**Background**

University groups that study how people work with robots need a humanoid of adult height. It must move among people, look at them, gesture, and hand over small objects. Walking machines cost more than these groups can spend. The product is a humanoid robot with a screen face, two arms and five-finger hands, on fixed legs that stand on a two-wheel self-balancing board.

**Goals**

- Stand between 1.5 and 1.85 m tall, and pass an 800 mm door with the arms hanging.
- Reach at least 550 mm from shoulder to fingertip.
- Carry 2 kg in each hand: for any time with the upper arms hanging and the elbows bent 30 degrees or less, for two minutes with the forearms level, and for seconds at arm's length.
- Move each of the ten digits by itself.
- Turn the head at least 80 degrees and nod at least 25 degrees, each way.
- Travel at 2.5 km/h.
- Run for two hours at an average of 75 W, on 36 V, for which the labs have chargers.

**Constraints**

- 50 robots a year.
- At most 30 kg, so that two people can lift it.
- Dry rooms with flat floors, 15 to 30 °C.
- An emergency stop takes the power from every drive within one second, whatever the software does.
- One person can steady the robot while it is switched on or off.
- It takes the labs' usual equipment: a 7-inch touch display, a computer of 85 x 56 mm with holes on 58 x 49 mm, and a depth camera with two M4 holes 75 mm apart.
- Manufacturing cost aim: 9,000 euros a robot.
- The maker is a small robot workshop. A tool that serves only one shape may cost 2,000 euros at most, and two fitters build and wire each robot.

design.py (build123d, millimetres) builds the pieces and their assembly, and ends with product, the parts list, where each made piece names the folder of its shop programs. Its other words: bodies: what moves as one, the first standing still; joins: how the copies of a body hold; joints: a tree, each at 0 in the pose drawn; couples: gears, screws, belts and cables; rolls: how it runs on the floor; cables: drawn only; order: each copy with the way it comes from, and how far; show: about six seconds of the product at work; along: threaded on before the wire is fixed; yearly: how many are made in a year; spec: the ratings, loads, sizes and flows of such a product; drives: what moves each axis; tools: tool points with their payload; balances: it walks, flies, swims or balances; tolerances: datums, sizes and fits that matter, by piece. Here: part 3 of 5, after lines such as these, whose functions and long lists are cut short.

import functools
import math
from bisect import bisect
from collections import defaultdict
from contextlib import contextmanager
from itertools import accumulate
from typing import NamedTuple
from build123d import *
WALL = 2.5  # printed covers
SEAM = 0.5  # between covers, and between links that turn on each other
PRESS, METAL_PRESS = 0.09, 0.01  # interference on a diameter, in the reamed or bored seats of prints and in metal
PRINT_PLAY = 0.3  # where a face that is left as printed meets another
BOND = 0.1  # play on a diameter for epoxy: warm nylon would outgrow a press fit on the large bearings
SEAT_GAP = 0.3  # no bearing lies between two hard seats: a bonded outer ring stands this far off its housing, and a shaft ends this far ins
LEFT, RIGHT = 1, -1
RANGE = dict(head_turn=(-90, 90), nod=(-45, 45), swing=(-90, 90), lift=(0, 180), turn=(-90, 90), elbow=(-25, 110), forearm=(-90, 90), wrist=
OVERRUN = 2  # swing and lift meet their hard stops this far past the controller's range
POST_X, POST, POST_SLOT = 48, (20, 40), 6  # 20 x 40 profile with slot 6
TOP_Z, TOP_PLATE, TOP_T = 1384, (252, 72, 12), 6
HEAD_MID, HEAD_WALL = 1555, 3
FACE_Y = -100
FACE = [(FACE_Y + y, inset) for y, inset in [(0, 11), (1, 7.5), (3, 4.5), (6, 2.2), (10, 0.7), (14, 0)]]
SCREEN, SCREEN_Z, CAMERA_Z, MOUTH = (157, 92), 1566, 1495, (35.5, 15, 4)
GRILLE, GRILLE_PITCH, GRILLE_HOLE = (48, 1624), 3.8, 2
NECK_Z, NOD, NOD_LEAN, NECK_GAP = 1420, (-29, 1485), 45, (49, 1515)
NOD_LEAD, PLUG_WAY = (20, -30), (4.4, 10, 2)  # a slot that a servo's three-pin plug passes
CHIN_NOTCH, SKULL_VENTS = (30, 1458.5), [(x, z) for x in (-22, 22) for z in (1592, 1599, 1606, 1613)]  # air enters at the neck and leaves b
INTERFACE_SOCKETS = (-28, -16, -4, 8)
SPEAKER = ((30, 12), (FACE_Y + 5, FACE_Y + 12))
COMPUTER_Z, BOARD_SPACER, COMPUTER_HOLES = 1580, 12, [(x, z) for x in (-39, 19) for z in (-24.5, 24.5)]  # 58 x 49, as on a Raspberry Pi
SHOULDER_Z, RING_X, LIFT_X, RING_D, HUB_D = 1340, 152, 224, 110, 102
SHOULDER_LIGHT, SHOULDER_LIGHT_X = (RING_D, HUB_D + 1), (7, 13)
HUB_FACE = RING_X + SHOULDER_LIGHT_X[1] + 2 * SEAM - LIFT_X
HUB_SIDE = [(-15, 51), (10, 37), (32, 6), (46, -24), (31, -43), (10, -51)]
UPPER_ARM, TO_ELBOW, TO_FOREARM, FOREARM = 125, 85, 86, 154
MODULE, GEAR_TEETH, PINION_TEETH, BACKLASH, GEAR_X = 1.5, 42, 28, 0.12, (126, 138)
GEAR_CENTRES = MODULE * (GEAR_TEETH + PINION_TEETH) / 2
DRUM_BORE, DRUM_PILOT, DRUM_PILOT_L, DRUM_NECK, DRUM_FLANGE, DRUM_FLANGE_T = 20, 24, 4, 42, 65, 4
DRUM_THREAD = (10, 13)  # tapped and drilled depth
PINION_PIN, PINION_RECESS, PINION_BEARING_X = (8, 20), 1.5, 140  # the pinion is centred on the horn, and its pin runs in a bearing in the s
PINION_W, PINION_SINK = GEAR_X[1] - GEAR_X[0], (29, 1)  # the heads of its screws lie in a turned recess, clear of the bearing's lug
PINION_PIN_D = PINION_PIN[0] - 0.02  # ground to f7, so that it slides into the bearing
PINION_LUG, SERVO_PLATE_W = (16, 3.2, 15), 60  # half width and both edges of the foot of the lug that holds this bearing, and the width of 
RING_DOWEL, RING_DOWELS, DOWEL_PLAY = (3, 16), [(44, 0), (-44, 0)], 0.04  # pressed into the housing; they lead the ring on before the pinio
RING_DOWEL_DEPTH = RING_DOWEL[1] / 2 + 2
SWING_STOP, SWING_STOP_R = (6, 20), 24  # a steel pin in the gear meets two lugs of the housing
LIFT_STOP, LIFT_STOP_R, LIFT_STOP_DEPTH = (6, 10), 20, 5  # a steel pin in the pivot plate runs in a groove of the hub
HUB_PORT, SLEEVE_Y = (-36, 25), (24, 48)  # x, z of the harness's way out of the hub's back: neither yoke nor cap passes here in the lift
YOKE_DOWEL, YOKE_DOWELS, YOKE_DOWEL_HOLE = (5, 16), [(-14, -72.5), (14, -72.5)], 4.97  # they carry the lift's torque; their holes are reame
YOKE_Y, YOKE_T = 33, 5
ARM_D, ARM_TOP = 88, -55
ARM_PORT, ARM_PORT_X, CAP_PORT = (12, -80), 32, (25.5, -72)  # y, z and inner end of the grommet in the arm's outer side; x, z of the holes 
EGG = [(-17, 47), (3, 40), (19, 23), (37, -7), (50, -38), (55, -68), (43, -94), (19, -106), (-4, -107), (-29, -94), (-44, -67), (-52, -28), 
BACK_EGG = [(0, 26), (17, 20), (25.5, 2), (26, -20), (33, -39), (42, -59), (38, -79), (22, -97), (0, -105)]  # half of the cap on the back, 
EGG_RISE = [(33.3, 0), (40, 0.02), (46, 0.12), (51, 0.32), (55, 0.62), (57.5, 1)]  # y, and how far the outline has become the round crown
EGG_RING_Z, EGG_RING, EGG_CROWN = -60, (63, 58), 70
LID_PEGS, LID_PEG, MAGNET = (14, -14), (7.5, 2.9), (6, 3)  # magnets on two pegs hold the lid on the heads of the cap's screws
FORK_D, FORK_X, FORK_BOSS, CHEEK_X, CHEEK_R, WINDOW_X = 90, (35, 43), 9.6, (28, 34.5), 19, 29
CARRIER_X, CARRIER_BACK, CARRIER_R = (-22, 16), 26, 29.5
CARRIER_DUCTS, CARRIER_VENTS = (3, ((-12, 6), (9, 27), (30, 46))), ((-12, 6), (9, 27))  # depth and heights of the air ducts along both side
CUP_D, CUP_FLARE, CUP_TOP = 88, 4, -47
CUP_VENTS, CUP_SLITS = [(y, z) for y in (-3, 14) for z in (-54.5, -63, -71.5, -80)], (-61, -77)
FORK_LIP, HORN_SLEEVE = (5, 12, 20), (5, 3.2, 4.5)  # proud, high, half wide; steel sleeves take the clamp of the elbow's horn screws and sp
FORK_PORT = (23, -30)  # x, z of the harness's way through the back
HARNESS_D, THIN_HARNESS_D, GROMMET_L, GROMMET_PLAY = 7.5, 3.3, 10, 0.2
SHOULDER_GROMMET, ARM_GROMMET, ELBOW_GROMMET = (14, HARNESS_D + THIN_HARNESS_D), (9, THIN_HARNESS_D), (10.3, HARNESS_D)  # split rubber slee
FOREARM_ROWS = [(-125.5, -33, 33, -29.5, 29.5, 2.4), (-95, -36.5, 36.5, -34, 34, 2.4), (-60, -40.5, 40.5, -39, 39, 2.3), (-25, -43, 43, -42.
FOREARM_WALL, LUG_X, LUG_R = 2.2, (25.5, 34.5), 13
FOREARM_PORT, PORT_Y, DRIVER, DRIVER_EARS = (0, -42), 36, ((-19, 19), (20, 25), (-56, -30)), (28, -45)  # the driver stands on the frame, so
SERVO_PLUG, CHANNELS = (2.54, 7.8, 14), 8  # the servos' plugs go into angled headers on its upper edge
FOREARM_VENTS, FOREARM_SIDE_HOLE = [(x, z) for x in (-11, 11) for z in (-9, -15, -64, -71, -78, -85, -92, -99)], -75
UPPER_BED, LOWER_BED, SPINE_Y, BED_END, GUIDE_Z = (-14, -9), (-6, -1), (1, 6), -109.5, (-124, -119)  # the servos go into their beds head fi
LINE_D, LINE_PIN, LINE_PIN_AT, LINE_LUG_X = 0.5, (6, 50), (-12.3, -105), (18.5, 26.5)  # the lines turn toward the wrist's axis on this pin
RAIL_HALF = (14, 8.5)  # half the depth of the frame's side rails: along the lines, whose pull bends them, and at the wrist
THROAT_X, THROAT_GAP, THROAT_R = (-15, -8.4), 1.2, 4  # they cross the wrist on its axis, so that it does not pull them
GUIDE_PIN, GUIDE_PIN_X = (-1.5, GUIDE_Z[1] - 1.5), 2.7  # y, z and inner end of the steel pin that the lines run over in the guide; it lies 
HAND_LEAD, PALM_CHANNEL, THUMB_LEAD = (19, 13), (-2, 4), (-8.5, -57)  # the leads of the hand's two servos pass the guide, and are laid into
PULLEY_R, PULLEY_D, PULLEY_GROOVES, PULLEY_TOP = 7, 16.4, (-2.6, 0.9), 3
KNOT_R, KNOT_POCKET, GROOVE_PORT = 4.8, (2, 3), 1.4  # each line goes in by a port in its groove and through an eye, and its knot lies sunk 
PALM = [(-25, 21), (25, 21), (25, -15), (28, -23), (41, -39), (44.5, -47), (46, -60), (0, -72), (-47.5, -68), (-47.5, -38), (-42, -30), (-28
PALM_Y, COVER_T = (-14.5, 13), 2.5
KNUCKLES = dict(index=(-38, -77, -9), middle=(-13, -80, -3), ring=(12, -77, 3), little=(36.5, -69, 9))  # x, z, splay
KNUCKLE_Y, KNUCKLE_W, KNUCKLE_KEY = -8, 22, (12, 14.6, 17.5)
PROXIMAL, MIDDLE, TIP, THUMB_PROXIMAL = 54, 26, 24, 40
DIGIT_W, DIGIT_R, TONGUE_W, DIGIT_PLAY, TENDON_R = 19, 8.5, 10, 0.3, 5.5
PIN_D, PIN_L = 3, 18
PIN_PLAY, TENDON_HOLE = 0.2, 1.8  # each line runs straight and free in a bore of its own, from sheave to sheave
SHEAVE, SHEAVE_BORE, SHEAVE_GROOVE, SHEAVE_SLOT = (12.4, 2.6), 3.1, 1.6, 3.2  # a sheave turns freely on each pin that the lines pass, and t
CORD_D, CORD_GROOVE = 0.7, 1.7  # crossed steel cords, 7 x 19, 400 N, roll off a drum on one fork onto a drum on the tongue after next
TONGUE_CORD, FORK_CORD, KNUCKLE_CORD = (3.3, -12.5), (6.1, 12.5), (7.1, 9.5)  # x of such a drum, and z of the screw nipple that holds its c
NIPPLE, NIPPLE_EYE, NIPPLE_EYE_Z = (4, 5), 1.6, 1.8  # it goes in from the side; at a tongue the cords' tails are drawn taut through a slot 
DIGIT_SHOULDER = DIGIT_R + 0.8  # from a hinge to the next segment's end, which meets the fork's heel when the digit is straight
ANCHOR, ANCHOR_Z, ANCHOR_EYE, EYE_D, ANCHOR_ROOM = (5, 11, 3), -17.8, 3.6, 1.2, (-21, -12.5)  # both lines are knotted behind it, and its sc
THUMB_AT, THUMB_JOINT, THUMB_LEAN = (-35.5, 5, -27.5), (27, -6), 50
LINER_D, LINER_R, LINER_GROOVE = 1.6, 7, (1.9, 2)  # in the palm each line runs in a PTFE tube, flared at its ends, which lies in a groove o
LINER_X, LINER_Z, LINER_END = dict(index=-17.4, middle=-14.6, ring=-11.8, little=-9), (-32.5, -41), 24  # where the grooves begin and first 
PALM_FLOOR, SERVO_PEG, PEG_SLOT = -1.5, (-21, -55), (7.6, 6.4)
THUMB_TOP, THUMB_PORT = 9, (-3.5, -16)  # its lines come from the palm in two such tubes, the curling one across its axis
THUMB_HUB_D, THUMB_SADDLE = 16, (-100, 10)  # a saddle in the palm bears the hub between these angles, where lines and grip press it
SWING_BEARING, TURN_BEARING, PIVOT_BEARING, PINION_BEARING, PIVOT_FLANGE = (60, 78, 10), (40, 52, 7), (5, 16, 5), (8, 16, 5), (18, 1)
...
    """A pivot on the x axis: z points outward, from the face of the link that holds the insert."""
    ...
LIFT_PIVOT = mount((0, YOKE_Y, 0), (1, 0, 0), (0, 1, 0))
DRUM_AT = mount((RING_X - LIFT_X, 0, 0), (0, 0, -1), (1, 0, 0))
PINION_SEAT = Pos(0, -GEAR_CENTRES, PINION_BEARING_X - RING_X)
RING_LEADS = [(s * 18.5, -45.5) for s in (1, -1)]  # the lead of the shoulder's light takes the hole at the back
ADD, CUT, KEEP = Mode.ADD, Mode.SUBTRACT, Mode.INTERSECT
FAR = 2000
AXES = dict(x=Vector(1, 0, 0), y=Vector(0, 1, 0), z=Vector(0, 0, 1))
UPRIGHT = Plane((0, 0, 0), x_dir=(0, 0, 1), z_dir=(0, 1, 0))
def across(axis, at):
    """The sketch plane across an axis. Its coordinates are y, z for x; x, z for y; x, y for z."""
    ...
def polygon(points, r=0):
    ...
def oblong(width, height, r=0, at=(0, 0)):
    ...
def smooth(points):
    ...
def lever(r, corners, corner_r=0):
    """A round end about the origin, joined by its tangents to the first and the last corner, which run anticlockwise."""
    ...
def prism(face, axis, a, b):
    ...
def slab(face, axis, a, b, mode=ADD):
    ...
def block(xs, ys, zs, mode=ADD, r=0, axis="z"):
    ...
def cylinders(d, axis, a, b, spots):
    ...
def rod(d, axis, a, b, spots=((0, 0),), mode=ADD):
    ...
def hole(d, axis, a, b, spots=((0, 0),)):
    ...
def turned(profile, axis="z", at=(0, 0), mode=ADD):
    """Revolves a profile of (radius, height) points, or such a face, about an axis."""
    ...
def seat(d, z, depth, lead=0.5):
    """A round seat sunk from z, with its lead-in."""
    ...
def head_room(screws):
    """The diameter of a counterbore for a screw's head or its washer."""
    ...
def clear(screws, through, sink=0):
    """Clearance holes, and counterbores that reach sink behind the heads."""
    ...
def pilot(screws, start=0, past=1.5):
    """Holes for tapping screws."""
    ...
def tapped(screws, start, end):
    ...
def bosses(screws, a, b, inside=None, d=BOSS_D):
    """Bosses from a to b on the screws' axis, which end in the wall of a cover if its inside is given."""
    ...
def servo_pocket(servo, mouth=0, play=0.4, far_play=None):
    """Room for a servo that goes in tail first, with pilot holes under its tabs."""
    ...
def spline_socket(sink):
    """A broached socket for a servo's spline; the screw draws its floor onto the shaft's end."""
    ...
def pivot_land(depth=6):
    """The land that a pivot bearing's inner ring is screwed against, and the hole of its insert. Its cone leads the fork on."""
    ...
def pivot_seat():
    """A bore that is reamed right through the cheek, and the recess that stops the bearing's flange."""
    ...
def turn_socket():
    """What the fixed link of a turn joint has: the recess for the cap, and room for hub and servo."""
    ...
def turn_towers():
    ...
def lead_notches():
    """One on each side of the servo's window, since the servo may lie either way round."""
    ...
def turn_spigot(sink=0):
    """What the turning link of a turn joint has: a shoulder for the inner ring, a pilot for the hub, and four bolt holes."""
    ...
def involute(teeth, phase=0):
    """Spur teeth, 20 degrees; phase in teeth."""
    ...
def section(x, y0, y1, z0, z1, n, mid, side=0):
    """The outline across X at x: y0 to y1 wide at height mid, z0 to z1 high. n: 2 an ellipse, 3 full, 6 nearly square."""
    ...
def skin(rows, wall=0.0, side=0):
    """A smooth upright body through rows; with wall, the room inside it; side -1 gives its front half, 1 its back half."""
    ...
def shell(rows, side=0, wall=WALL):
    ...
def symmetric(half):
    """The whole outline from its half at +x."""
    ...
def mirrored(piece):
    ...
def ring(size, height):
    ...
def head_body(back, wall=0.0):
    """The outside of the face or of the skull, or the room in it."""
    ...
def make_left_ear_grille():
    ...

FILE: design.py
def make_face_plate():
    front, floor = FACE[0][0], FACE[0][0] + HEAD_WALL
    (half_w, half_h), (mouth, opening, sag) = (v / 2 for v in SCREEN), MOUTH
    with BuildSketch() as screen:
        with BuildLine():
            corners = [(x * (half_w - 2), z * (half_h - 2)) for x, z in ((-1, -1), (1, -1), (1, 1), (-1, 1))]
            for a, mid, b in zip(corners, [(0, -half_h), (half_w, 0), (0, half_h), (-half_w, 0)], corners[1:] + corners[:1]):
                ThreePointArc(a, mid, b)
        make_face()
        fillet(screen.vertices(), 7)
    with BuildSketch() as smile:
        SlotArc(Edge.make_three_point_arc((-mouth, sag / 2), (0, -sag / 2), (mouth, sag / 2)), opening)
    with BuildPart() as part:
        add(head_body(False))
        add(head_body(False, HEAD_WALL), mode=CUT)
        bosses(FACE_SCREWS, floor - 1, FACE_SCREWS.along(6), d=8)
        pilot(FACE_SCREWS)
        bosses(DISPLAY_SCREWS, floor - 1, DISPLAY_SCREWS.along(1.6), d=7)
        pilot(DISPLAY_SCREWS, past=1)
        bosses(CAMERA_BAR_SCREWS, floor - 1, CAMERA_BAR_SCREWS.along(3), d=8)
        pilot(CAMERA_BAR_SCREWS)
        slab(Pos(0, SCREEN_Z) * screen.face(), "y", front, floor, CUT)
        slab(Pos(0, CAMERA_Z) * smile.face(), "y", front, floor, CUT)
        block((-CHIN_NOTCH[0] / 2, CHIN_NOTCH[0] / 2), (FACE_Y + 8, 0), (NECK_Z, CHIN_NOTCH[1] + HEAD_WALL), CUT, 2)
        for x, z in both(GRILLE):
            slab(oblong(SPEAKER[0][0] + 1, SPEAKER[0][1] + 1, 5, (x, z)), "y", floor - 1, SPEAKER[1][0])
            slab(oblong(SPEAKER[0][0] - 3, SPEAKER[0][1] - 2, 3, (x, z)), "y", floor, SPEAKER[1][0], CUT)
            hole(GRILLE_HOLE, "y", front - 1, floor, [(x + (k - (count - 1) / 2) * GRILLE_PITCH, z + row * GRILLE_PITCH * 0.87) for row, count in ((-1, 6), (0, 7), (1, 6)) for k in range(count)])
    return part.part


def make_display():
    floor, back = FACE[0][0] + HEAD_WALL, DISPLAY_SCREWS.seat
    with BuildPart() as part:
        slab(oblong(165, 100, 2, (0, SCREEN_Z)), "y", floor, back - 1.6)
        slab(oblong(184, 58, 4, (0, SCREEN_Z)), "y", back - 1.6, back)
        slab(oblong(160, 96, 2, (0, SCREEN_Z)), "y", back - 1.6, back)
        bosses(COMPUTER_SCREWS, back, COMPUTER_SCREWS.along(1.6), d=5.5)
        tapped(COMPUTER_SCREWS, 0, 7.5)
        clear(DISPLAY_SCREWS, 1.6)
    return part.part


def usb_plug(grip=0.0):
    """USB type A, 12 x 4.5, in the computer's top socket."""
    return (35, 45), (COMPUTER_SCREWS.seat + 2 + grip, COMPUTER_SCREWS.seat + 6.5 - grip), (COMPUTER_Z + 13, COMPUTER_Z + 25)


def make_computer():
    y, z = COMPUTER_SCREWS.seat, COMPUTER_Z
    with BuildPart() as part:
        slab(oblong(85, 56, 3, (0, z)), "y", y - 1.6, y)
        for low, high in ((-26, -10), (-6, 8), (12, 26)):
            block((24, 45), (y, y + 15), (z + low, z + high))  # network and USB sockets
        block(*usb_plug(2 * METAL_PRESS), CUT)
        block((-35, 15), (y, y + 8.5), (z + 22, z + 27))  # pin header
        block((-30, 10), (y, y + 7), (z - 16, z + 16))  # heat sink
        for k in range(3):
            block((-27.5 + 5.5 * k, -25 + 5.5 * k), (y + 2, y + 7), (z - 16, z + 16), CUT)
        turned([(4, y + 2), (10, y + 2), (10, y + 7), (4, y + 7)], "y", (-1.5, z), CUT)  # its fan
        clear(COMPUTER_SCREWS, 1.6)
    return part.part


def make_interface_board():
    y, z, (front, back) = COMPUTER_SCREWS.seat + 8.5, COMPUTER_Z, (INTERFACE_SCREWS.along(1.6), INTERFACE_SCREWS.seat)
    with BuildPart() as part:
        block((-36, 16), (y - 5, front), (z + 21, z + 28))
        block((-35, 15), (y - 5, y), (z + 22 + 2 * METAL_PRESS, z + 27 - 2 * METAL_PRESS), CUT)
        block((-42.5, 22.5), (front, back), (z - 28, z + 28), r=3, axis="y")
        for x in INTERFACE_SOCKETS:
            block((x - 5, x + 5), (back, back + 4.4), (z - 27, z - 21))
        clear(INTERFACE_SCREWS, 1.6)
    return part.part


def make_board_spacer():
    """Its stud holds the computer on the display."""
    d = COMPUTER_SCREWS.d
    with BuildPart() as part:
        slab(polygon(circle_of(5.2, 6, 30)), "z", 0, BOARD_SPACER)
        rod(d, "z", -COMPUTER_SCREWS.length, 0)
        hole(d, "z", BOARD_SPACER - 7, BOARD_SPACER)
    return part.part


def make_microphone():
    y, z = COMPUTER_SCREWS.seat, COMPUTER_Z
    with BuildPart() as part:
        block((45, 57), (y + 1, y + 8), (z + 11, z + 27), r=3, axis="x")
        block(*usb_plug())
    return part.part


def make_camera():
    floor = FACE[0][0] + HEAD_WALL
    with BuildPart() as part:
        slab(oblong(91, 28, 8, (0, CAMERA_Z)), "y", floor, CAMERA_BOLTS.along(3))
        for x, z in ((-37.5, 2), (0, -1), (37.5, 2)):
            turned([(0, floor + 0.4), (1.8, floor + 0.8), (2.6, floor + 2), (3.4, floor), (0, floor)], "y", (x, CAMERA_Z + z), CUT)
        tapped(CAMERA_BOLTS, 0, 10)
    return part.part


def make_camera_bar():
    with BuildPart() as part:
        slab(oblong(118, 14, 6, (0, CAMERA_Z)), "y", CAMERA_BOLTS.along(3), CAMERA_BOLTS.seat)
        clear(CAMERA_BOLTS, 3)
        clear(CAMERA_BAR_SCREWS, 3)
    return part.part


def make_speaker():
    with BuildPart() as part:
        slab(oblong(*SPEAKER[0], 5), "y", SPEAKER[1][0], SPEAKER[1][1] - 3)
        rod(10, "y", SPEAKER[1][1] - 3, SPEAKER[1][1])
    return part.part


def make_right_ear_grille():
    return mirrored(make_left_ear_grille())


# ---------------------------------------------------------------- shoulder


def make_shoulder_housing():
    """Built about the swing axis, with x as on the robot's left."""
    top, plate, outer = TOP_Z - SHOULDER_Z, GEAR_X[0] + LARGE.tab_z[1], HUB_D - 2
    with BuildPart() as part:
        rod(outer, "x", plate, RING_X)
        hole(78, "x", plate + 10, GEAR_X[1] + 2)
        hole(SWING_BEARING[1] - 5, "x", plate + 10, RING_X)
        hole(SWING_BEARING[1] + 1, "x", RING_X - SEAT_GAP, RING_X)
        stop = SWING_STOP_R * math.cos(math.radians(RANGE["swing"][1] + OVERRUN)) - SWING_STOP[0] / 2
        for s in (1, -1):
            block((plate + 10, GEAR_X[0] - 1), (s * (SWING_STOP_R - SWING_STOP[0] / 2), s * 40), (stop - 18, stop))  # the swing's stops
        block((plate + 10, RING_X), (-24, 24), (-60, -30), CUT)  # room for the pinion and its screws
        block((plate, plate + 10), (-SERVO_PLATE_W / 2, SERVO_PLATE_W / 2), (-GEAR_CENTRES - 63, -30), r=6, axis="x")
        block((POST_X + 16, plate + 10), (-31, 31), (HOUSING_BOLTS.seat, top), r=5)
        slab(polygon([(POST_X + 18, top - 2), (plate + 1, top - 2), (plate + 1, 14), (POST_X + 26, 14)]), "y", -5, 5)
        block((0, TOP_PLATE[0] / 2 + 1), (-60, 60), (top, 60), CUT)
        hole(24, "x", plate, plate + 10)
        clear(RING_SCREWS, 8, RING_SCREWS.seat - POST_X - 16)
        hole(RING_DOWEL[0] - PRESS, "x", RING_X - RING_DOWEL_DEPTH, RING_X, RING_DOWELS)
        clear(HOUSING_BOLTS, 10)
        hole(CLEARANCE[3.5], "y", -5, 5, [(CHEST_SCREWS.spots[0][0], CHEST_SCREWS.spots[0][1] - SHOULDER_Z)])
        with Locations(SWING_SERVO):
            block((LARGE.x[0] - 0.4, LARGE.x[1] + 0.4), (-LARGE.width / 2 - 0.4, LARGE.width / 2 + 0.4), (LARGE.z[0], 0), CUT)
            pilot(SWING_TAB_SCREWS, past=1)
    return part.part


def make_shoulder_ring():
    """The cap that holds the swing bearing, and in a lug the pinion's; z runs outward from the torso."""
    r, nose, end = RING_D / 2, (SHOULDER_LIGHT[1] - PRINT_PLAY) / 2, SHOULDER_LIGHT_X[1] + SEAM
    (_, outside, width), (half, near, far) = PINION_BEARING, PINION_LUG
    with BuildPart() as part:
        turned([(0, 0), (r - 1, 0), (r, 1), (r, SHOULDER_LIGHT_X[0]), (nose, SHOULDER_LIGHT_X[0]), (nose, end), (0, end)])
        seat(SWING_BEARING[1] + BOND, 0, SWING_BEARING[2])
        hole(SWING_BEARING[1] - 5, "z", 0, end)
        with Locations(PINION_SEAT):
            slab(lever((outside + 7) / 2, both((half, near + 2))), "z", 0, width + 1)
            block((-half, half), (near, far), (0, RING_X - PINION_BEARING_X), r=2)
            seat(outside - PRESS, 0, width, 0.3)
            hole(outside - 3, "z", 0, width + 2)
        hole(SWING_BEARING[1] + 2, "z", PINION_SEAT.position.Z, 0)  # the swing bearing goes in past the lug
        pilot(RING_SCREWS._replace(way="+z", seat=RING_SCREWS.seat - RING_X))
        for at in RING_DOWELS:
            with Locations(at):
                seat(RING_DOWEL[0] + DOWEL_PLAY, 0, RING_DOWEL_DEPTH)
        hole(2.4, "z", 0, end - 1, RING_LEADS)
        for x, y in RING_LEADS:
            block((x - 1.2, x + 1.2), (y, y - 5), (SHOULDER_LIGHT_X[0] + 1, end - 1), CUT)
    return part.part


def make_shoulder_light():
    return ring(SHOULDER_LIGHT, SHOULDER_LIGHT_X[1] - SHOULDER_LIGHT_X[0])


def drum_profile():
    r, width, gear, bore, pilot_r = (SWING_BEARING[0] + METAL_PRESS) / 2, SWING_BEARING[2], GEAR_X[1] - RING_X, DRUM_BORE / 2, DRUM_PILOT / 2 - 0.02
    end = width - SEAT_GAP
    return [(bore, gear - DRUM_PILOT_L), (pilot_r - 0.5, gear - DRUM_PILOT_L), (pilot_r, gear - DRUM_PILOT_L + 0.5), (pilot_r, gear), (DRUM_NECK / 2, gear), (DRUM_NECK / 2, -DRUM_FLANGE_T), (DRUM_FLANGE / 2, -DRUM_FLANGE_T), (DRUM_FLANGE / 2, 0), (r, 0), (r, end - 0.5), (r - 0.5, end), (15.5, end), (15, end - 0.5), (15, width - 4), (bore, width - 4)]


def make_shoulder_drum():
    with BuildPart() as part:
        turned(drum_profile())
        clear(DRUM_BOLTS, 15)
        for d, depth in zip((GEAR_BOLTS.d, 3.3), DRUM_THREAD):
            hole(d, "z", GEAR_X[1] - RING_X, GEAR_X[1] - RING_X + depth, GEAR_BOLTS.spots)
    return part.part


def make_swing_gear():
    with BuildPart() as part:
        slab(involute(GEAR_TEETH), "z", GEAR_BOLTS.seat, GEAR_X[1] - RING_X)
        hole(DRUM_PILOT, "z", GEAR_BOLTS.seat, 0)
        hole(SWING_STOP[0] - METAL_PRESS, "z", GEAR_BOLTS.seat, 0, [(-SWING_STOP_R, 0)])
        clear(GEAR_BOLTS, 13)
    return part.part


def make_gear_bush():
    return ring((DRUM_PILOT - 0.2, DRUM_BORE - 0.2), GEAR_BUSH_L)


def make_swing_pinion():
    with BuildPart() as part:
        slab(involute(PINION_TEETH, 0.5), "z", -PINION_RECESS, PINION_W)
        hole(LARGE.horn[0] + 0.05, "z", -PINION_RECESS, 0)
        hole(PINION_SINK[0], "z", PINION_SCREWS.seat, PINION_W)
        hole(PINION_PIN_D - 3 * METAL_PRESS, "z", 0, PINION_SCREWS.seat)
        clear(PINION_SCREWS, PINION_SCREWS.seat)
    return part.part


def hub_side(wall=0.0):
    r, back = HUB_D / 2 - wall, HUB_FACE + 2 * wall
    with BuildSketch() as sketch:
        Polygon((back, -r), *((x * r / (r + wall), z * r / (r + wall)) for x, z in HUB_SIDE[::-1]), (back, r), align=None)
        fillet(sketch.vertices().filter_by(lambda v: v.X > back + 1), 24)
    return sketch.face()


def lift_stop_way():
    """The arc that the stop pin runs through, from the hanging arm outward."""
    (low, high), past = RANGE["lift"], OVERRUN - math.degrees(PRINT_PLAY / LIFT_STOP_R)
    with BuildSketch() as sketch:
        SlotArc(Edge.make_circle(LIFT_STOP_R, start_angle=low - past - 90, end_angle=high + past - 90), LIFT_STOP[0] + 2 * PRINT_PLAY)
    return sketch.face()


def make_shoulder_hub():
    """Built about the lift axis; x points outward."""
    half, width = YOKE_Y - 0.6, SWING_BEARING[2]
    with BuildPart() as part:
        slab(hub_side(), "y", -half, half)
        rod(HUB_D - 0.2, "x", HUB_FACE, 60, mode=KEEP)
        for ys in ((3.5 - half, -10.5), (2, half - 8)):
            add(prism(hub_side(4), "y", *ys) & cylinders(HUB_D - 7, "x", HUB_FACE, 60, [(0, 0)])[0], mode=CUT)
        rod(HUB_D, "x", HUB_FACE, HUB_FACE + 3)
        with Locations(DRUM_AT):
            turned([(0, width - 3), (14.35, width - 3), (14.85, width - 2.5), (14.85, width), (DRUM_FLANGE / 2, width), (DRUM_FLANGE / 2, width + 5), (0, width + 5)])
            hole(5, "z", width, width + 9, DRUM_BOLTS.spots)
        slab(polygon([(-66, -6), (-48, -6), (-48, 10), (-30, 10), (-30, 34), (-52, 34), (-56, 26), (-57, 20), (-66, 15)]), "y", -7, 10, CUT)  # the harness climbs over the servo
        block((HUB_PORT[0] - 13, HUB_PORT[0] + 7), (-SLEEVE_Y[0] + 2, SLEEVE_Y[0] - 2), (HUB_PORT[1] - 7, HUB_PORT[1] + 7), CUT, 5, "y")
        hole(SHOULDER_GROMMET[0] + GROMMET_PLAY, "y", -YOKE_Y, YOKE_Y, [HUB_PORT])  # right through, since either face may be the back
        with Locations(LIFT_SERVO):
            bosses(tab_screws(LARGE), LARGE.tab_z[0] - 11, LARGE.tab_z[0], d=7)
            servo_pocket(LARGE, play=PRINT_PLAY, far_play=0.15)
        block((HUB_FACE + 0.85, HUB_FACE + 4), (-HUB_D, -half), (-LARGE.width / 2 - PRINT_PLAY, LARGE.width / 2 + PRINT_PLAY), CUT)  # its tabs pass the flange here
        slab(lift_stop_way(), "y", half - LIFT_STOP_DEPTH, half, CUT)
        with Locations(LIFT_PIVOT):
            pivot_land(10)
    return part.part


def make_shoulder_grommet():
    return ring(SHOULDER_GROMMET, SLEEVE_Y[1] - SLEEVE_Y[0])


def yoke_plate():
    slab(lever(20, [(-22, -89), (22, -89)], 6), "y", -YOKE_Y - YOKE_T, -YOKE_Y)
    clear(YOKE_SCREWS, YOKE_T)
    tapped(EGG_SCREWS, 0, 13)


def make_horn_plate():
    with BuildPart() as part:
        yoke_plate()
        with Locations(LIFT_SERVO):
            clear(horn_screws(LARGE, 10, YOKE_T), YOKE_T)
            hole(8, "z", 0, YOKE_T)
        hole(YOKE_DOWEL_HOLE, "y", -YOKE_Y - YOKE_T, -YOKE_Y, YOKE_DOWELS)
    return part.part


def make_pivot_plate():
    with BuildPart() as part:
        yoke_plate()
        hole(PIVOT_BEARING[1] - METAL_PRESS, "y", -YOKE_Y - YOKE_T, -YOKE_Y)
        hole(LIFT_STOP[0] - METAL_PRESS, "y", -YOKE_Y - YOKE_T, -YOKE_Y, [(0, -LIFT_STOP_R)])
    return part.part


def egg_body(egg, wall=0.0):
    """The shoulder cap: an egg that rises to a round crown."""
    def outline(share):
        points = []
        for x, z in egg:
            r = math.hypot(x, z - EGG_RING_Z)
            k = (r + (EGG_CROWN / 2 - r) * share - wall * (1 + 2 * share)) / r
            points.append((x * k, EGG_RING_Z + (z - EGG_RING_Z) * k))
        return smooth(points)

    rows = [(y - wall * (0.4 + 0.9 * share), share) for y, share in EGG_RISE]
    return Solid.make_loft([(across("y", -y) * outline(share)).outer_wire() for y, share in rows])


@functools.cache
def shoulder_cap(egg):
    crown, plate = -EGG_RISE[-1][0], -YOKE_Y - YOKE_T
    with BuildPart() as part:
        add(egg_body(egg))
        add(egg_body(egg, 2.2), mode=CUT)
        rod(EGG_RING[0] + 3, "y", crown + 1, crown + 4.5, [(0, EGG_RING_Z)])
        bosses(EGG_SCREWS, crown + 2, plate, d=12)
        hole(EGG_RING[0] + PRINT_PLAY, "y", crown, crown + 2, [(0, EGG_RING_Z)])
        clear(EGG_SCREWS, 8, 20)
        hole(2.4, "y", crown, crown + 6, both((sum(EGG_RING) / 4, EGG_RING_Z)))
    return part.part


def make_left_shoulder_cap():
    return shoulder_cap(tuple(EGG))


def make_back_shoulder_cap():
    return shoulder_cap(tuple(symmetric(BACK_EGG)))


def make_right_shoulder_cap():
    return mirrored(make_left_shoulder_cap())


def make_cap_light():
    return ring(EGG_RING, 2.3)


def make_cap_lid():
    r = (EGG_RING[1] - PRINT_PLAY) / 2
    with BuildPart() as part:
        turned([(0, 0), (r, 0), (r, 2.2), (r / 2, 3.1), (0, 3.4)])
        rod(LID_PEG[0], "z", -LID_PEG[1], 0, [(0, y) for y in LID_PEGS])
        block((-2, 2), (-r, 0.8 - r), (0, 3), CUT)  # nick for a blade
    return part.part


def make_lid_magnet():
    with BuildPart() as part:
        rod(MAGNET[0], "z", 0, MAGNET[1])
    return part.part


# ---------------------------------------------------------------- upper arm and elbow


def make_upper_arm():
    r, bottom, deck = ARM_D / 2, SEAM - UPPER_ARM, TURN_DECK[1] - UPPER_ARM
    with BuildPart() as part:
        turned([(0, bottom), (r - 0.6, bottom), (r, bottom + 0.6), (r, ARM_TOP), (0, ARM_TOP)])
        hole(ARM_D - 2 * WALL, "z", deck, ARM_TOP - 2)
        add(cylinders(ARM_GROMMET[0] + 5, "x", ARM_PORT_X, r, [ARM_PORT])[0] & cylinders(ARM_D - WALL, "z", deck, ARM_TOP, [(0, 0)])[0])
        hole(ARM_GROMMET[0] + GROMMET_PLAY, "x", ARM_PORT_X, r, [ARM_PORT])
        rod(10, "y", -YOKE_Y, 12 - YOKE_Y, YOKE_DOWELS)
        for s in (1, -1):
            block((-30, 30), (s * (YOKE_Y - WALL), s * YOKE_Y), (deck, ARM_TOP))
            bosses(YOKE_SCREWS, s * YOKE_Y, s * (YOKE_Y - 12), d=10)
            slab(smooth([(x * 1.01, EGG_RING_Z + (z - EGG_RING_Z) * 1.01) for x, z in EGG]), "y", s * YOKE_Y, s * 50, CUT)
            pilot(YOKE_SCREWS._replace(way="-y" if s > 0 else "+y", seat=-s * YOKE_SCREWS.seat))
        hole(YOKE_DOWEL_HOLE, "y", -YOKE_Y, 12 - YOKE_Y, YOKE_DOWELS)
        hole(3, "y", -YOKE_Y, YOKE_Y, [CAP_PORT])
        with Locations(UPPER_ARM_TURN):
            turn_towers()
            turn_socket()
            lead_notches()
        hole(3, "x", -r, -r + 8, [(y, z) for y in (-14, 14) for z in (-116, -101, -86)])
        for z in (-114, -94):
            for s, y in both((1, -27), (1, 27)):
                block((s * r, s * (r - 10.5)), (y - 0.6, y + 0.6), (z - 6, z + 6), CUT)
    return part.part


def make_arm_grommet():
    return ring(ARM_GROMMET, GROMMET_L)

def make_elbow_fork():
    r = FORK_D / 2
    with BuildPart() as part:
        turned([(0, 0), (r - 0.6, 0), (r, -0.6), (r, -TO_ELBOW - CHEEK_R), (0, -TO_ELBOW - CHEEK_R)])
        with Locations((0, 0, -TO_ELBOW)):
            slab(lever(CHEEK_R, [(34, 36), (37, TO_ELBOW - 15), (r + 1, TO_ELBOW - 12), (r + 1, TO_ELBOW + 1), (-r - 1, TO_ELBOW + 1), (-r - 1, TO_ELBOW - 20), (-33, 38)]), "x", -FORK_X[1], FORK_X[1], KEEP)
            block((-WINDOW_X, WINDOW_X), (-FAR, CARRIER_BACK), (-50, TO_ELBOW - 18), CUT, 4, "y")
            block((-FORK_X[0], FORK_X[0]), (-FAR, FAR), (-50, 33), CUT)
            block((-FORK_X[0], FORK_X[0]), (-FAR, 0), (0, 43), CUT)
            for s in (1, -1):
                with Locations(pivot_at(s * FORK_X[0])):
                    turned([(0, 3), (11, 3), (11, FORK_BOSS - 1), (10, FORK_BOSS), (0, FORK_BOSS)])
                    pivot_seat()
            clear(CARRIER_SCREWS, 4, 20)
        proud, high, half = FORK_LIP
        add(Solid.make_cone(r + proud, r + proud - 2, high, Plane.XY.offset(-high)) & prism(oblong(2 * half, 20, 0, (0, r)), "z", -high, 0))
        block((-WINDOW_X, WINDOW_X), (-31, CARRIER_BACK), (-20, TURN_LINK_BOLTS.seat), CUT, 6)
        hole(ELBOW_GROMMET[0] + GROMMET_PLAY, "y", CARRIER_BACK - 1, 60, [FORK_PORT])
        turn_spigot()
    return part.part


def make_elbow_grommet():
    return ring(ELBOW_GROMMET, GROMMET_L)


def make_servo_carrier():
    top = TO_ELBOW - 19
    with BuildSketch() as side:
        with BuildLine():
            Polyline((-35, top - 3), (-35, top), (CARRIER_BACK, top), (CARRIER_BACK, 14))
            ThreePointArc((CARRIER_BACK, 14), (0, -CARRIER_R), (-28, 9.3))
            Spline((-28, 9.3), (-22, 28), (-21.5, 44), (-26, 57), (-35, top - 3))
        make_face()
    with BuildPart() as part:
        slab(side.face(), "x", *CARRIER_X)
        with Locations(ELBOW_SERVO):
            servo_pocket(LARGE)
        depth, ducts = CARRIER_DUCTS
        for zs in ducts:
            block(CARRIER_X, (-LARGE.width / 2 - depth, LARGE.width / 2 + depth), zs, CUT, 2, "x")
        for zs in CARRIER_VENTS:
            block((CARRIER_X[0] + 6, CARRIER_X[1] - 8), (0, FAR), zs, CUT, 3, "y")
        pilot(CARRIER_SCREWS, past=0.5)
        hole(2.5, "y", -36, -29, [(CARRIER_X[0] + 5, top - 4), (CARRIER_X[1] - 5, top - 4)])
    return part.part


def make_elbow_cup():
    r, rim, bottom, deck = CUP_D / 2, CUP_D / 2 + CUP_FLARE, SEAM - TO_FOREARM, TURN_DECK[1] - TO_FOREARM
    outside = [(0, bottom), (r - 0.6, bottom), (r, bottom + 0.6), (rim, CUP_TOP - 10), (rim - 2.5, CUP_TOP - 4.5), (r - 9, CUP_TOP), (0, CUP_TOP)]
    with BuildPart() as part:
        turned(outside)
        for s in (1, -1):
            slab(lever(CHEEK_R + 1, [(-23, CUP_TOP - 6), (25, CUP_TOP - 6), (33, -30), (31, -20)]), "x", s * (CHEEK_X[0] + SEAM * (s < 0)), s * CHEEK_X[1])
        slab(polygon([(-14, CUP_TOP - 1), (34, CUP_TOP - 1), (34, -27), (19, -27), (13, -32), (-6, -32), (-14, -38)], 2), "x", -13.5, 13.5)  # hood of the servo
        turned([(0, deck), (r - 1, deck), (r, CUP_TOP - 11), (r - 9, CUP_TOP - 5), (0, CUP_TOP - 5)], mode=CUT)
        block((-12.5, 12.5), (r - 5, r + 0.4), (deck - 1, CUP_TOP - 7))  # web from the servo's tower to the wall
        with Locations(FOREARM_TURN):
            turn_towers()
            turn_socket()
            lead_notches()
        for s in (1, -1):
            hole(4, "x", s * (r - 9), s * rim, CUP_VENTS)
            with Locations(pivot_at(s * FORK_X[0])):
                pivot_land(7)
        for z in CUP_SLITS:
            slab(oblong(3.4, PLUG_WAY[1], 1.5, (0, z)), "y", -rim, 5 - r, CUT)  # the upper one passes the plug of the forearm's servo
        with Locations(ELBOW_SERVO):
            clear(ELBOW_HORN_SCREWS, 5, 4)
            hole(HORN_SLEEVE[0] - PRESS, "z", 0, HORN_SLEEVE[2], ELBOW_HORN_SCREWS.spots)
    return part.part


def make_horn_sleeve():
    return ring(HORN_SLEEVE[:2], HORN_SLEEVE[2])


# ---------------------------------------------------------------- forearm


@functools.cache
def make_left_forearm_frame():
    (deep, slim), pin_z = RAIL_HALF, LINE_PIN_AT[1]
    rail = polygon([(-deep, -3), (deep, -3), (deep, -90), (slim, -112), (slim, GUIDE_Z[0]), (-slim, GUIDE_Z[0]), (-slim, pin_z + 4), (-deep, pin_z + 7)])
    with BuildPart() as part:
        rod(79, "z", TURN_LINK_BOLTS.seat, 0)
        for s in (1, -1):
            slab(rail, "x", s * 26, s * 29.5)
            with Locations((0, 0, -FOREARM)):
                slab(lever(LUG_R, [(11, FOREARM + GUIDE_Z[1] + 2), (-11, FOREARM + GUIDE_Z[1] + 2)], 4), "x", s * LUG_X[0], s * LUG_X[1])
            block((s * 28, s * 39), SPINE_Y, (-26, -3))
        fillet(part.edges().filter_by(lambda e: abs(abs(e.center().X) - LUG_X[1]) < 0.01 and e.center().Z < -100), 2.5)
        block((-27, 27), UPPER_BED, (-62, -3))
        block((-27, 27), (UPPER_BED[0], LOWER_BED[1]), (-63, -59.5))
        block((-27, 27), LOWER_BED, (BED_END, -60))
        block((-27, 27), (LOWER_BED[0], SPINE_Y[1]), (BED_END - 2.5, BED_END))
        block((-27, 27), SPINE_Y, (GUIDE_Z[1], BED_END))
        for xs in (LINE_LUG_X, [-x for x in LINE_LUG_X]):  # ribs brace the line pin's lugs against the upper bed and the guide's screws
            block(xs, (UPPER_BED[0], LOWER_BED[1]), (BED_END, -62))
            block(xs, (-slim, slim), (GUIDE_Z[1], BED_END))
        hole(8.3, "y", LOWER_BED[0], SPINE_Y[0], FOREARM_SCREWS.spots[2:])
        bosses(DRIVER_SCREWS, 0, DRIVER[1][0], d=5.5)
        pilot(DRIVER_SCREWS)
        bosses(GUIDE_SCREWS, GUIDE_Z[1], GUIDE_Z[1] + 12, d=7.5)
        with Locations((0, *LINE_PIN_AT)):
            reach = SPINE_Y[0] + 1 - LINE_PIN_AT[0]
            for s in (1, -1):
                slab(lever(6, [(reach, -7), (reach, 15)]), "x", s * LINE_LUG_X[0], s * LINE_LUG_X[1])
            hole(LINE_PIN[0] - PRESS, "x", -LINE_LUG_X[1], LINE_LUG_X[1])
        pilot(GUIDE_SCREWS)
        for servo in FINGER_SERVOS.values():
            with Locations(servo):
                half = MEDIUM.width / 2 + PRINT_PLAY
                block((MEDIUM.x[0] - PRINT_PLAY, MEDIUM.x[1] + PRINT_PLAY), (-half, half), (MEDIUM.z[0], 0), CUT)
                pilot(BED_SCREWS)
        hole(head_room(TURN_LINK_BOLTS), "z", TURN_LINK_BOLTS.seat, -64, TURN_LINK_BOLTS.spots)  # the bolts and their driver pass the upper bed
        clear(FOREARM_SCREWS, 8)
        turn_spigot()
        with Locations((0, 0, -FOREARM)):
            with Locations(WRIST_SERVO):
                clear(horn_screws(STANDARD, 8, 4), 4, 6)
            with Locations(pivot_at(-LUG_X[0])):
                pivot_seat()
    return part.part


def make_right_forearm_frame():
    return mirrored(make_left_forearm_frame())


def make_tendon_guide():
    _, x0, x1, y0, y1, n = FOREARM_ROWS[0]
    gap, groove, (y, z) = FOREARM_WALL + PRINT_PLAY, PIN_D + PRINT_PLAY, GUIDE_PIN
    with BuildPart() as part:
        add(Solid.extrude(Face(UPRIGHT * section(GUIDE_Z[0], x0 + gap, x1 - gap, y0 + gap, y1 - gap, n, 0)), (0, 0, GUIDE_Z[1] - GUIDE_Z[0])))
        block((-LUG_X[0] + PRINT_PLAY, LUG_X[0] - PRINT_PLAY), (-FAR, FAR), GUIDE_Z, KEEP)
        for xs in (THROAT_X, [-x for x in THROAT_X]):  # one slot serves the left hand, the other the right
            block(xs, (y - 5, 4), GUIDE_Z, CUT)
        for s in (1, -1):
            xs = (s * (GUIDE_PIN_X - PRINT_PLAY), s * (GUIDE_PIN_X + PIN_L + PRINT_PLAY))
            hole(groove, "x", *xs, [GUIDE_PIN])
            block(xs, (y - groove / 2, y + groove / 2), (z, GUIDE_Z[1]), CUT)
        for at in both(HAND_LEAD):
            slab(oblong(*PLUG_WAY, at), "z", *GUIDE_Z, CUT)
        clear(GUIDE_SCREWS, GUIDE_Z[1] - GUIDE_Z[0])
    return part.part


def forearm_half(side):
    with BuildPart() as part:
        shell(FOREARM_ROWS, side, FOREARM_WALL)
        if side < 0:
            bosses(FOREARM_SCREWS, -60, 0, skin(FOREARM_ROWS, FOREARM_WALL / 2, side), 7.5)
            bosses(FOREARM_SCREWS, -1, SPINE_Y[0], d=7.5)
            pilot(FOREARM_SCREWS)
        else:
            bosses(FOREARM_SCREWS, SPINE_Y[1], 60, skin(FOREARM_ROWS, FOREARM_WALL / 2, side), 9)
            clear(FOREARM_SCREWS, 4, 50)
            add(cylinders(15, "y", PORT_Y - 4, 60, [FOREARM_PORT])[0] & skin(FOREARM_ROWS, FOREARM_WALL / 2, side))
            hole(10.6, "y", 20, 60, [FOREARM_PORT])  # the harness is plugged in from outside
            add([prism(oblong(16, 3, 1.4, at), "y", 20, 60) for at in FOREARM_VENTS], mode=CUT)
        hole(3, "x", -60, 60, [(0, FOREARM_SIDE_HOLE)])
        block((-FAR, FAR), (-11.5, 11.5), (-FAR, GUIDE_Z[1] + 2.4), CUT)
    return part.part


def make_forearm_front():
    return forearm_half(-1)


def make_forearm_back():
    return forearm_half(1)


def make_forearm_driver():
    """It is drawn with the servos' plugs on their headers."""
    (pitch, width, length), (front, back), top = SERVO_PLUG, DRIVER[1], DRIVER[2][1]
    with BuildPart() as part:
        block(*DRIVER, r=2, axis="y")
        slab(oblong(2 * DRIVER_EARS[0] + 6, 8, 3, (0, DRIVER_EARS[1])), "y", front, DRIVER_SCREWS.seat)
        rod(9.8, "y", back, PORT_Y, [FOREARM_PORT])
        block((-CHANNELS * pitch / 2, CHANNELS * pitch / 2), (front, front + width), (top - 3, top + length))
        clear(DRIVER_SCREWS, 1.6)
    return part.part


def make_tendon_pulley():
    r, floor = PULLEY_D / 2, PULLEY_R - 0.4
    grooves = [p for z in PULLEY_GROOVES for p in ((r, z - 1.2), (floor, z - 0.5), (floor, z + 0.5), (r, z + 1.2))]
    with BuildPart() as part:
        turned([(0, -SPLINE_L), (r, -SPLINE_L), *grooves, (r, PULLEY_TOP), (0, PULLEY_TOP)])
        spline_socket(2)
        hole(EYE_D, "z", -SPLINE_L, PULLEY_TOP, both((KNOT_R, 0)))
        for s, groove, far_face in zip((1, -1), PULLEY_GROOVES, (PULLEY_TOP, -SPLINE_L)):
            hole(GROOVE_PORT, "x", s * KNOT_R, s * r, [(0, groove)])
            hole(KNOT_POCKET[0], "z", far_face, far_face - s * KNOT_POCKET[1], [(s * KNOT_R, 0)])
    return part.part


# ---------------------------------------------------------------- hand


def digit_section(width=DIGIT_W):
    return oblong(width, 2 * DIGIT_R, 6)


def knuckle(reach, width=DIGIT_W):
    """The end of a fork, with its axis along x through the origin: round on the palm's side, and on the back a heel that stops the digit straight."""
    r, heel = DIGIT_R - 0.05, DIGIT_SHOULDER - 0.05
    with BuildSketch() as side:
        add(lever(r, [(DIGIT_R + 1, reach + 30), (-DIGIT_R - 1, reach + 30)]))
        Polygon((-1.5, 0), (-r, 0), (-r, 1 - heel), (1 - r, -heel), (-1.5, -heel), align=None)
    with BuildPart() as part:
        slab(digit_section(width), "z", -heel, reach)
        slab(side.face(), "x", -width, width, KEEP)
    return part.solid()


def knuckle_slot():
    half = TONGUE_W / 2 + DIGIT_PLAY
    block((-half, half), (-12, 12), (-12, DIGIT_R + 0.3), CUT)
    hole(PIN_D - PRESS, "x", -12, 12)


def line_bores(a, b, d=TENDON_HOLE):
    hole(d, "z", a, b, [(0, s * TENDON_R) for s in (1, -1)])


def cord_drum(cord, side, outline):
    """A groove that leaves a drum round the hinge and narrows to the cords' nipple, and the nipple's cross hole. outline: the groove's other corners, from the back round to the palm's side."""
    (x, z), r = cord, TENDON_R + 1.1
    way, xs = math.copysign(1, z), (side * x - CORD_GROOVE / 2, side * x + CORD_GROOVE / 2)
    groove = prism(polygon([(1, z - 1.5 * way), (-1, z - 1.5 * way), (-r, 2.5 * way), *outline]), "x", *xs)
    add(groove - cylinders(2 * TENDON_R - CORD_D, "x", -12, 12, [(0, 0)])[0], mode=CUT)
    hole(NIPPLE[0] + PRINT_PLAY, "x", side * (x - NIPPLE_EYE_Z), side * 12, [(0, z)])


def fork_drum(cord, side):
    r = TENDON_R + 1.1
    cord_drum(cord, side, [(-r, -12), (12, -12), (12, r), (3.5, r)])


def tongue_drum(side):
    (x, z), r = TONGUE_CORD, TENDON_R + 1.1
    cord_drum(TONGUE_CORD, side, [(-r, 3), (-10, 3), (-10, 9), (10, 9), (10, -r), (3.5, -r)])
    block((side * x - CORD_GROOVE / 2, side * x + CORD_GROOVE / 2), (-1, 12), (z - 1.5, DIGIT_R - MIDDLE), CUT)  # the tails come out here


def cord_way(length, cord, side):
    """The passage in which the cords cross between their two drums."""
    ends, reach = (-6, DIGIT_R - length), TENDON_R / math.cos(math.asin(2 * TENDON_R / length))
    half = [(1 + reach * abs(1 + 2 * z / length), z) for z in (ends[0], -length / 2, ends[1])]
    x = lambda z: side * (cord[0] + (cord[0] - TONGUE_CORD[0]) * z / length)
    plan = polygon([(x(z) + s, z) for s in (1, -1) for z in ends[::s]])
    add(prism(polygon(symmetric(half)), "x", -12, 12) & prism(plan, "y", -12, 12), mode=CUT)


def tongue():
    """The root of a digit's segment, which turns in the fork before it; its slot takes the lines' sheave."""
    r = DIGIT_R - 0.5
    slab(lever(r, [(-r, -DIGIT_SHOULDER - 1), (r, -DIGIT_SHOULDER - 1)]), "x", -TONGUE_W / 2, TONGUE_W / 2)
    block((-SHEAVE_SLOT / 2, SHEAVE_SLOT / 2), (-10, 10), (-DIGIT_SHOULDER, 9), CUT)
    hole(PIN_D + PIN_PLAY, "x", -6, 6)


def segment(length, cord, side):
    """cord, side: where the cords that cross in it leave the fork before it."""
    with Locations((0, 0, -length)):
        add(knuckle(length - DIGIT_SHOULDER))
        knuckle_slot()
    tongue()
    line_bores(-DIGIT_SHOULDER, DIGIT_R - length)
    cord_way(length, cord, side)


def make_first_segment():
    with BuildPart() as part:
        segment(PROXIMAL, KNUCKLE_CORD, 1)
        with Locations((0, 0, -PROXIMAL)):
            fork_drum(FORK_CORD, -1)
    return part.part


def make_middle_segment():
    with BuildPart() as part:
        segment(MIDDLE, FORK_CORD, -1)
        tongue_drum(1)
    return part.part


def make_thumb_segment():
    with BuildPart() as part:
        segment(THUMB_PROXIMAL, FORK_CORD, -1)
    return part.part


def make_line_sheave():
    (d, width), floor, half = SHEAVE, TENDON_R - LINE_D / 2, SHEAVE_GROOVE / 2
    with BuildPart() as part:
        turned([(0, -width / 2), (d / 2, -width / 2), (d / 2, -half), (floor, -half), (floor, half), (d / 2, half), (d / 2, width / 2), (0, width / 2)])
        hole(SHEAVE_BORE, "z", -width, width)
    return part.part


def make_cord_nipple():
    """It is drawn with its set screw."""
    d, length = NIPPLE
    with BuildPart() as part:
        rod(d, "z", 0, length)
        hole(NIPPLE_EYE, "x", -d, d, [(0, NIPPLE_EYE_Z)])
        slab(polygon(circle_of(1.5, 6)), "z", length - 1.2, length, CUT)
    return part.part


def make_fingertip():
    (low, high), x, y = ANCHOR_ROOM, ANCHOR[0] / 2 + 0.2, ANCHOR[1] / 2 + 0.2
    with BuildPart() as part:
        slab(digit_section(), "z", -TIP - 2, -DIGIT_SHOULDER)
        fillet(part.edges().group_by(Axis.Z)[0], 5.5)
        tongue()
        rod(2 * TENDON_R - LINE_D, "x", -SHEAVE_SLOT / 2, SHEAVE_SLOT / 2)  # the lines end in this piece, so they only roll onto it
        hole(PIN_D + PIN_PLAY, "x", -6, 6)
        block((-x, x), (-y, DIGIT_R), ANCHOR_ROOM, CUT)
        block((-TENDON_HOLE / 2, TENDON_HOLE / 2), (-y, y), (high, -DIGIT_SHOULDER), CUT)
        tongue_drum(-1)
        clear(LINE_SCREW, low - LINE_SCREW.seat, 4)
    return part.part


def make_line_anchor():
    with BuildPart() as part:
        slab(oblong(*ANCHOR[:2], 1), "z", 0, ANCHOR[2])
        hole(LINE_SCREW.d, "z", 0, ANCHOR[2])
        hole(EYE_D, "z", 0, ANCHOR[2], [(0, s * ANCHOR_EYE) for s in (1, -1)])
    return part.part


def make_thumb_base():
    with BuildPart() as part:
        rod(THUMB_HUB_D, "z", -SPLINE_L, THUMB_TOP)
        slab(polygon([(0, -SPLINE_L), (0, THUMB_TOP), (-15, THUMB_TOP), (-24, 4), (-15, -SPLINE_L)]), "y", -7.5, 7.5)
        with Locations(THUMB_KNUCKLE):
            block((-12, 12), (-12, 12), (-12, DIGIT_SHOULDER), CUT)
            add(knuckle(16))
            knuckle_slot()
            fork_drum(FORK_CORD, -1)
            line_bores(DIGIT_R, 11, LINER_D - 0.4)
            line_bores(11, 32, LINER_GROOVE[0])
        spline_socket(THUMB_TOP)
    return part.part


def knuckle_key(play=0.0):
    """The T by which a knuckle hangs in the palm."""
    root, neck, head = KNUCKLE_KEY
    return polygon(symmetric([(5 + play, root - 1), (5 + play, neck - play), (9 + play, neck - play), (9 + play, head + play)]))


def make_knuckle():
    root, _, head = KNUCKLE_KEY
    with BuildPart() as part:
        add(knuckle(root, KNUCKLE_W))
        slab(knuckle_key(), "y", PALM_Y[0] - KNUCKLE_Y, DIGIT_R - 1)
        knuckle_slot()
        line_bores(DIGIT_R, head)
        block((-TENDON_HOLE / 2, TENDON_HOLE / 2), (-DIGIT_R, -TENDON_R), (root, head), CUT)
        fork_drum(KNUCKLE_CORD, 1)
        block((KNUCKLE_CORD[0] - NIPPLE_EYE_Z, KNUCKLE_W), (-1.4, 1.4), (KNUCKLE_CORD[1], root), CUT)  # the palm closes the nipple's hole here
    return part.part


def palm_plate(a, b):
    slab(polygon(PALM), "y", a, b)
    for place in KNUCKLE_AT.values():
        with Locations(place):
            block((-13.2, 13.2), (-30, 30), (-30, KNUCKLE_KEY[0] + 0.1), CUT)


def throat():
    """The slot by which the lines cross the wrist: two funnels that meet between round lips on its axis."""
    lip, (back, front), (x0, x1) = THROAT_GAP / 2 + THROAT_R, PALM_Y, THROAT_X
    slab(polygon([(lip, 0), (front + 1, 8), (front + 1, 23), (back, 23), (back, 8), (-lip, 0), (back, -6), (back, -33), (-1, -33)]), "x", x0, x1, CUT)
    rod(2 * THROAT_R, "x", x0 - 0.5, x1 + 0.5, both((lip, 0)))
    slab(polygon([(x0, -12), (x0 - 4, -32.5), (x1 + 0.8, -32.5), (x1, -27)]), "y", back, 0, CUT)
    (y, z), r = THUMB_PORT, LINER_D / 2 + 0.2
    slab(oblong(2 * r, 4 * r, 0.8, THUMB_PORT), "x", -26, x0 + 1, CUT)
    slab(polygon([(x0 + 1, z + 9), (x0 - 1, z + 5), (x0 - 5, z + 1.5), (x0 + 1, z)]), "y", y - r, y + r + 1, CUT)  # the thumb's tubes bend into their hole here


def key_tops(up, half=5):
    """x, z of two points over each knuckle's key."""
    return [(p.X, p.Z) for place in KNUCKLE_AT.values() for x in (-half, half) for p in [(place * Pos(x, 0, KNUCKLE_KEY[2] + up)).position]]


def liner_way(finger):
    """x, z of the corners of a finger's tubes."""
    ends = [(KNUCKLE_AT[finger] * Pos(0, 0, z)).position for z in (LINER_END, KNUCKLE_KEY[2])]
    return [*((LINER_X[finger], z) for z in LINER_Z), *((p.X, p.Z) for p in ends)]


def make_palm_guide():
    """It has the grooves of the curling lines in one face and those of the opening lines in the other, so that it serves both hands. The cover's two pegs locate it, in a hole and a slot."""
    (width, depth), top = LINER_GROOVE, LINER_Z[0]
    half = KNUCKLE_Y - PALM_Y[0] - 0.1
    with BuildSketch() as grooves:
        for finger in KNUCKLES:
            first, *bends, last = (Vector(*p) for p in liner_way(finger))
            with BuildLine():
                FilletPolyline(first + Vector(0, 1), *bends, last + (last - bends[-1]).normalized(), radius=LINER_R)
            trace(line_width=width)
    with BuildPart() as part:
        slab(polygon([(34, -42), (30, -38), (-3, -38), (-5, top), (-21.5, top), (-23, -38), (-39, -49), *key_tops(0.4, 4)]), "y", -half, half)
        slab(polygon(symmetric([(half - depth - 0.7, top), (half, top - 6), (half, -80)])), "x", -60, 60, KEEP)  # the tubes are led onto their floors
        for place in KNUCKLE_AT.values():
            with Locations(place):
                block((-9.4, 9.4), (-30, 30), (0, KNUCKLE_KEY[2] + 0.4), CUT)
        for face in grooves.faces():
            for s in (1, -1):
                slab(face, "y", s * half, s * (half - depth), CUT)
        with BuildSketch(across("y", half)), Locations(SERVO_PEG):
            SlotOverall(*PEG_SLOT)
        extrude(amount=2 * half, mode=CUT)
        hole(7.4, "y", -half, half, PALM_SCREW.spots)
    return part.part

@functools.cache
def make_left_palm():
    back, front = PALM_Y
    with BuildPart() as part:
        palm_plate(back, front)
        slab(polygon([(back - 1, 22), (6, 22), (front, 14), (front, -62), (front - 8, -71), (back - 1, -71)]), "x", -60, 60, KEEP)
        block((-60, -LUG_X[0] + SEAM), (-5.5, 20), (THUMB_AT[2] + THIN.z[1], 0), CUT)  # the thumb swings here
        slab(polygon([(33, -36), (24, -32), (-31, -32), (-42, -44), *key_tops(-0.5)]), "y", back, PALM_FLOOR, CUT)
        slab(polygon([(7, -41), (33, -41), (36, -48), (7, -55)], 2), "y", back, front - 3, CUT)
        for servo, place in ((LOW, WRIST_SERVO), (THIN, THUMB_SERVO)):
            ys, play = (-20, servo.width / 2), 0.2
            with Locations(place):
                block((servo.x[0] - play, servo.x[1] + play), ys, (servo.z[0] - play, servo.z[1] + play), CUT)
                block((servo.x[0] - servo.tab - play, servo.x[1] + servo.tab + play), ys, (servo.tab_z[0] - 0.15, servo.tab_z[1] + 0.15), CUT)
        with Locations(WRIST_SERVO):
            slab(lever(10.6, [(-10.6, -20), (10.6, -20)]), "z", STANDARD.z[1], 1, CUT)
        with Locations(THUMB_SERVO):
            block((-4, 4), (-20, 0), (THIN.z[1], 0.5), CUT)
            ends = [(16 * math.cos(a), 16 * math.sin(a)) for a in map(math.radians, THUMB_SADDLE)]
            slab(polygon([(0, 0), ends[0], (12, ends[0][1]), (12, ends[1][1])]), "z", 1, THUMB_TOP)
            seat(THUMB_HUB_D + 0.2, THUMB_TOP, 1 - THUMB_TOP)
        with Locations(pivot_at(-LUG_X[0])):
            pivot_land(7)
        for place in KNUCKLE_AT.values():
            with Locations(place):
                slab(knuckle_key(PRINT_PLAY / 2), "y", -20, DIGIT_R - 1, CUT)
        throat()
        block(PALM_CHANNEL, (back, 7), (0, 22), CUT)
        block(PALM_CHANNEL, (back, -LOW.width / 2), (-34, 0), CUT)
        slab(polygon([(PALM_CHANNEL[1], -32), (PALM_CHANNEL[0], -32), (-4.5, -44), (THUMB_LEAD[0] - 2.5, -55), (THUMB_LEAD[0] + 2.5, -55), (0.5, -44)]), "y", PALM_FLOOR, 2, CUT)  # the thumb servo's lead passes under the guide
        block((THUMB_LEAD[0] - 3, THUMB_LEAD[0] + 3), (back, 8), (THUMB_LEAD[1] - 3, THUMB_LEAD[1] + 3), CUT)
        pilot(HAND_SCREWS)
        clear(PALM_SCREW, 4, 20)
    return part.part


@functools.cache
def make_left_hand_cover():
    back = PALM_Y[0]
    with BuildPart() as part:
        palm_plate(back - COVER_T, back)
        for x in (-4, 16):
            block((x - 1.5, x + 1.5), (back, -LOW.width / 2), (-26, 6))  # these hold the wrist servo down
        block(THROAT_X, (back - COVER_T, back), (18.5, 22), CUT)
        block((-3, 15), (back - COVER_T, back), (19, 24), CUT, 1, "y")  # the step in its wrist edge
        slab(polygon([(back - 1.5, 18.5), (back, 18.5), (back, 15)]), "x", *THROAT_X, CUT)  # room for the lines when the hand bends back
        for place in KNUCKLE_AT.values():
            with Locations(place * Pos(0, back - COVER_T - KNUCKLE_Y, KNUCKLE_KEY[0] + 0.1)):
                add(prism(polygon([(0, 0), (-2.5, 0), (0, 12)]), "x", -6, 6) & prism(polygon(symmetric([(6, 0), (3, 12)])), "y", -3, 0))  # a ridge behind each knuckle
        rod(6, "y", back, THUMB_AT[1] - THIN.width / 2, [SERVO_PEG])
        bosses(PALM_SCREW, back, PALM_FLOOR, d=7)
        pilot(PALM_SCREW, past=0.5)
        clear(HAND_SCREWS, 2, 3)
    return part.part


def make_right_palm():
    return mirrored(make_left_palm())


def make_right_hand_cover():
    return mirrored(make_left_hand_cover())


def pin(d, length):
    r, end = d / 2, d / 10
    with BuildPart() as part:
        turned([(0, 0), (r - end, 0), (r, end), (r, length - end), (r - end, length), (0, length)])
    return part.part


def make_digit_pin():
    return pin(PIN_D, PIN_L)


def make_pinion_pin():
    return pin(PINION_PIN_D, PINION_PIN[1])


def make_ring_dowel():
    return pin(*RING_DOWEL)


def make_yoke_dowel():
    return pin(*YOKE_DOWEL)


def make_swing_stop_pin():
    return pin(*SWING_STOP)


def make_lift_stop_pin():
    return pin(*LIFT_STOP)


def make_line_pin():
    return pin(*LINE_PIN)


# ---------------------------------------------------------------- places, joints and order of assembly

places, bodies, steps = defaultdict(list), {"frame": []}, [[]]
joins, joints, drives, couples, tools, wheels, frames = [], [], [], [], [], [], {"frame": Location()}
screw_sets = {}
HOME, SIDE_NAME = Location(), {LEFT: "left", RIGHT: "right"}
WAYS = {sign + axis: v * (1 if sign == "+" else -1) for axis, v in AXES.items() for sign in "+-"}
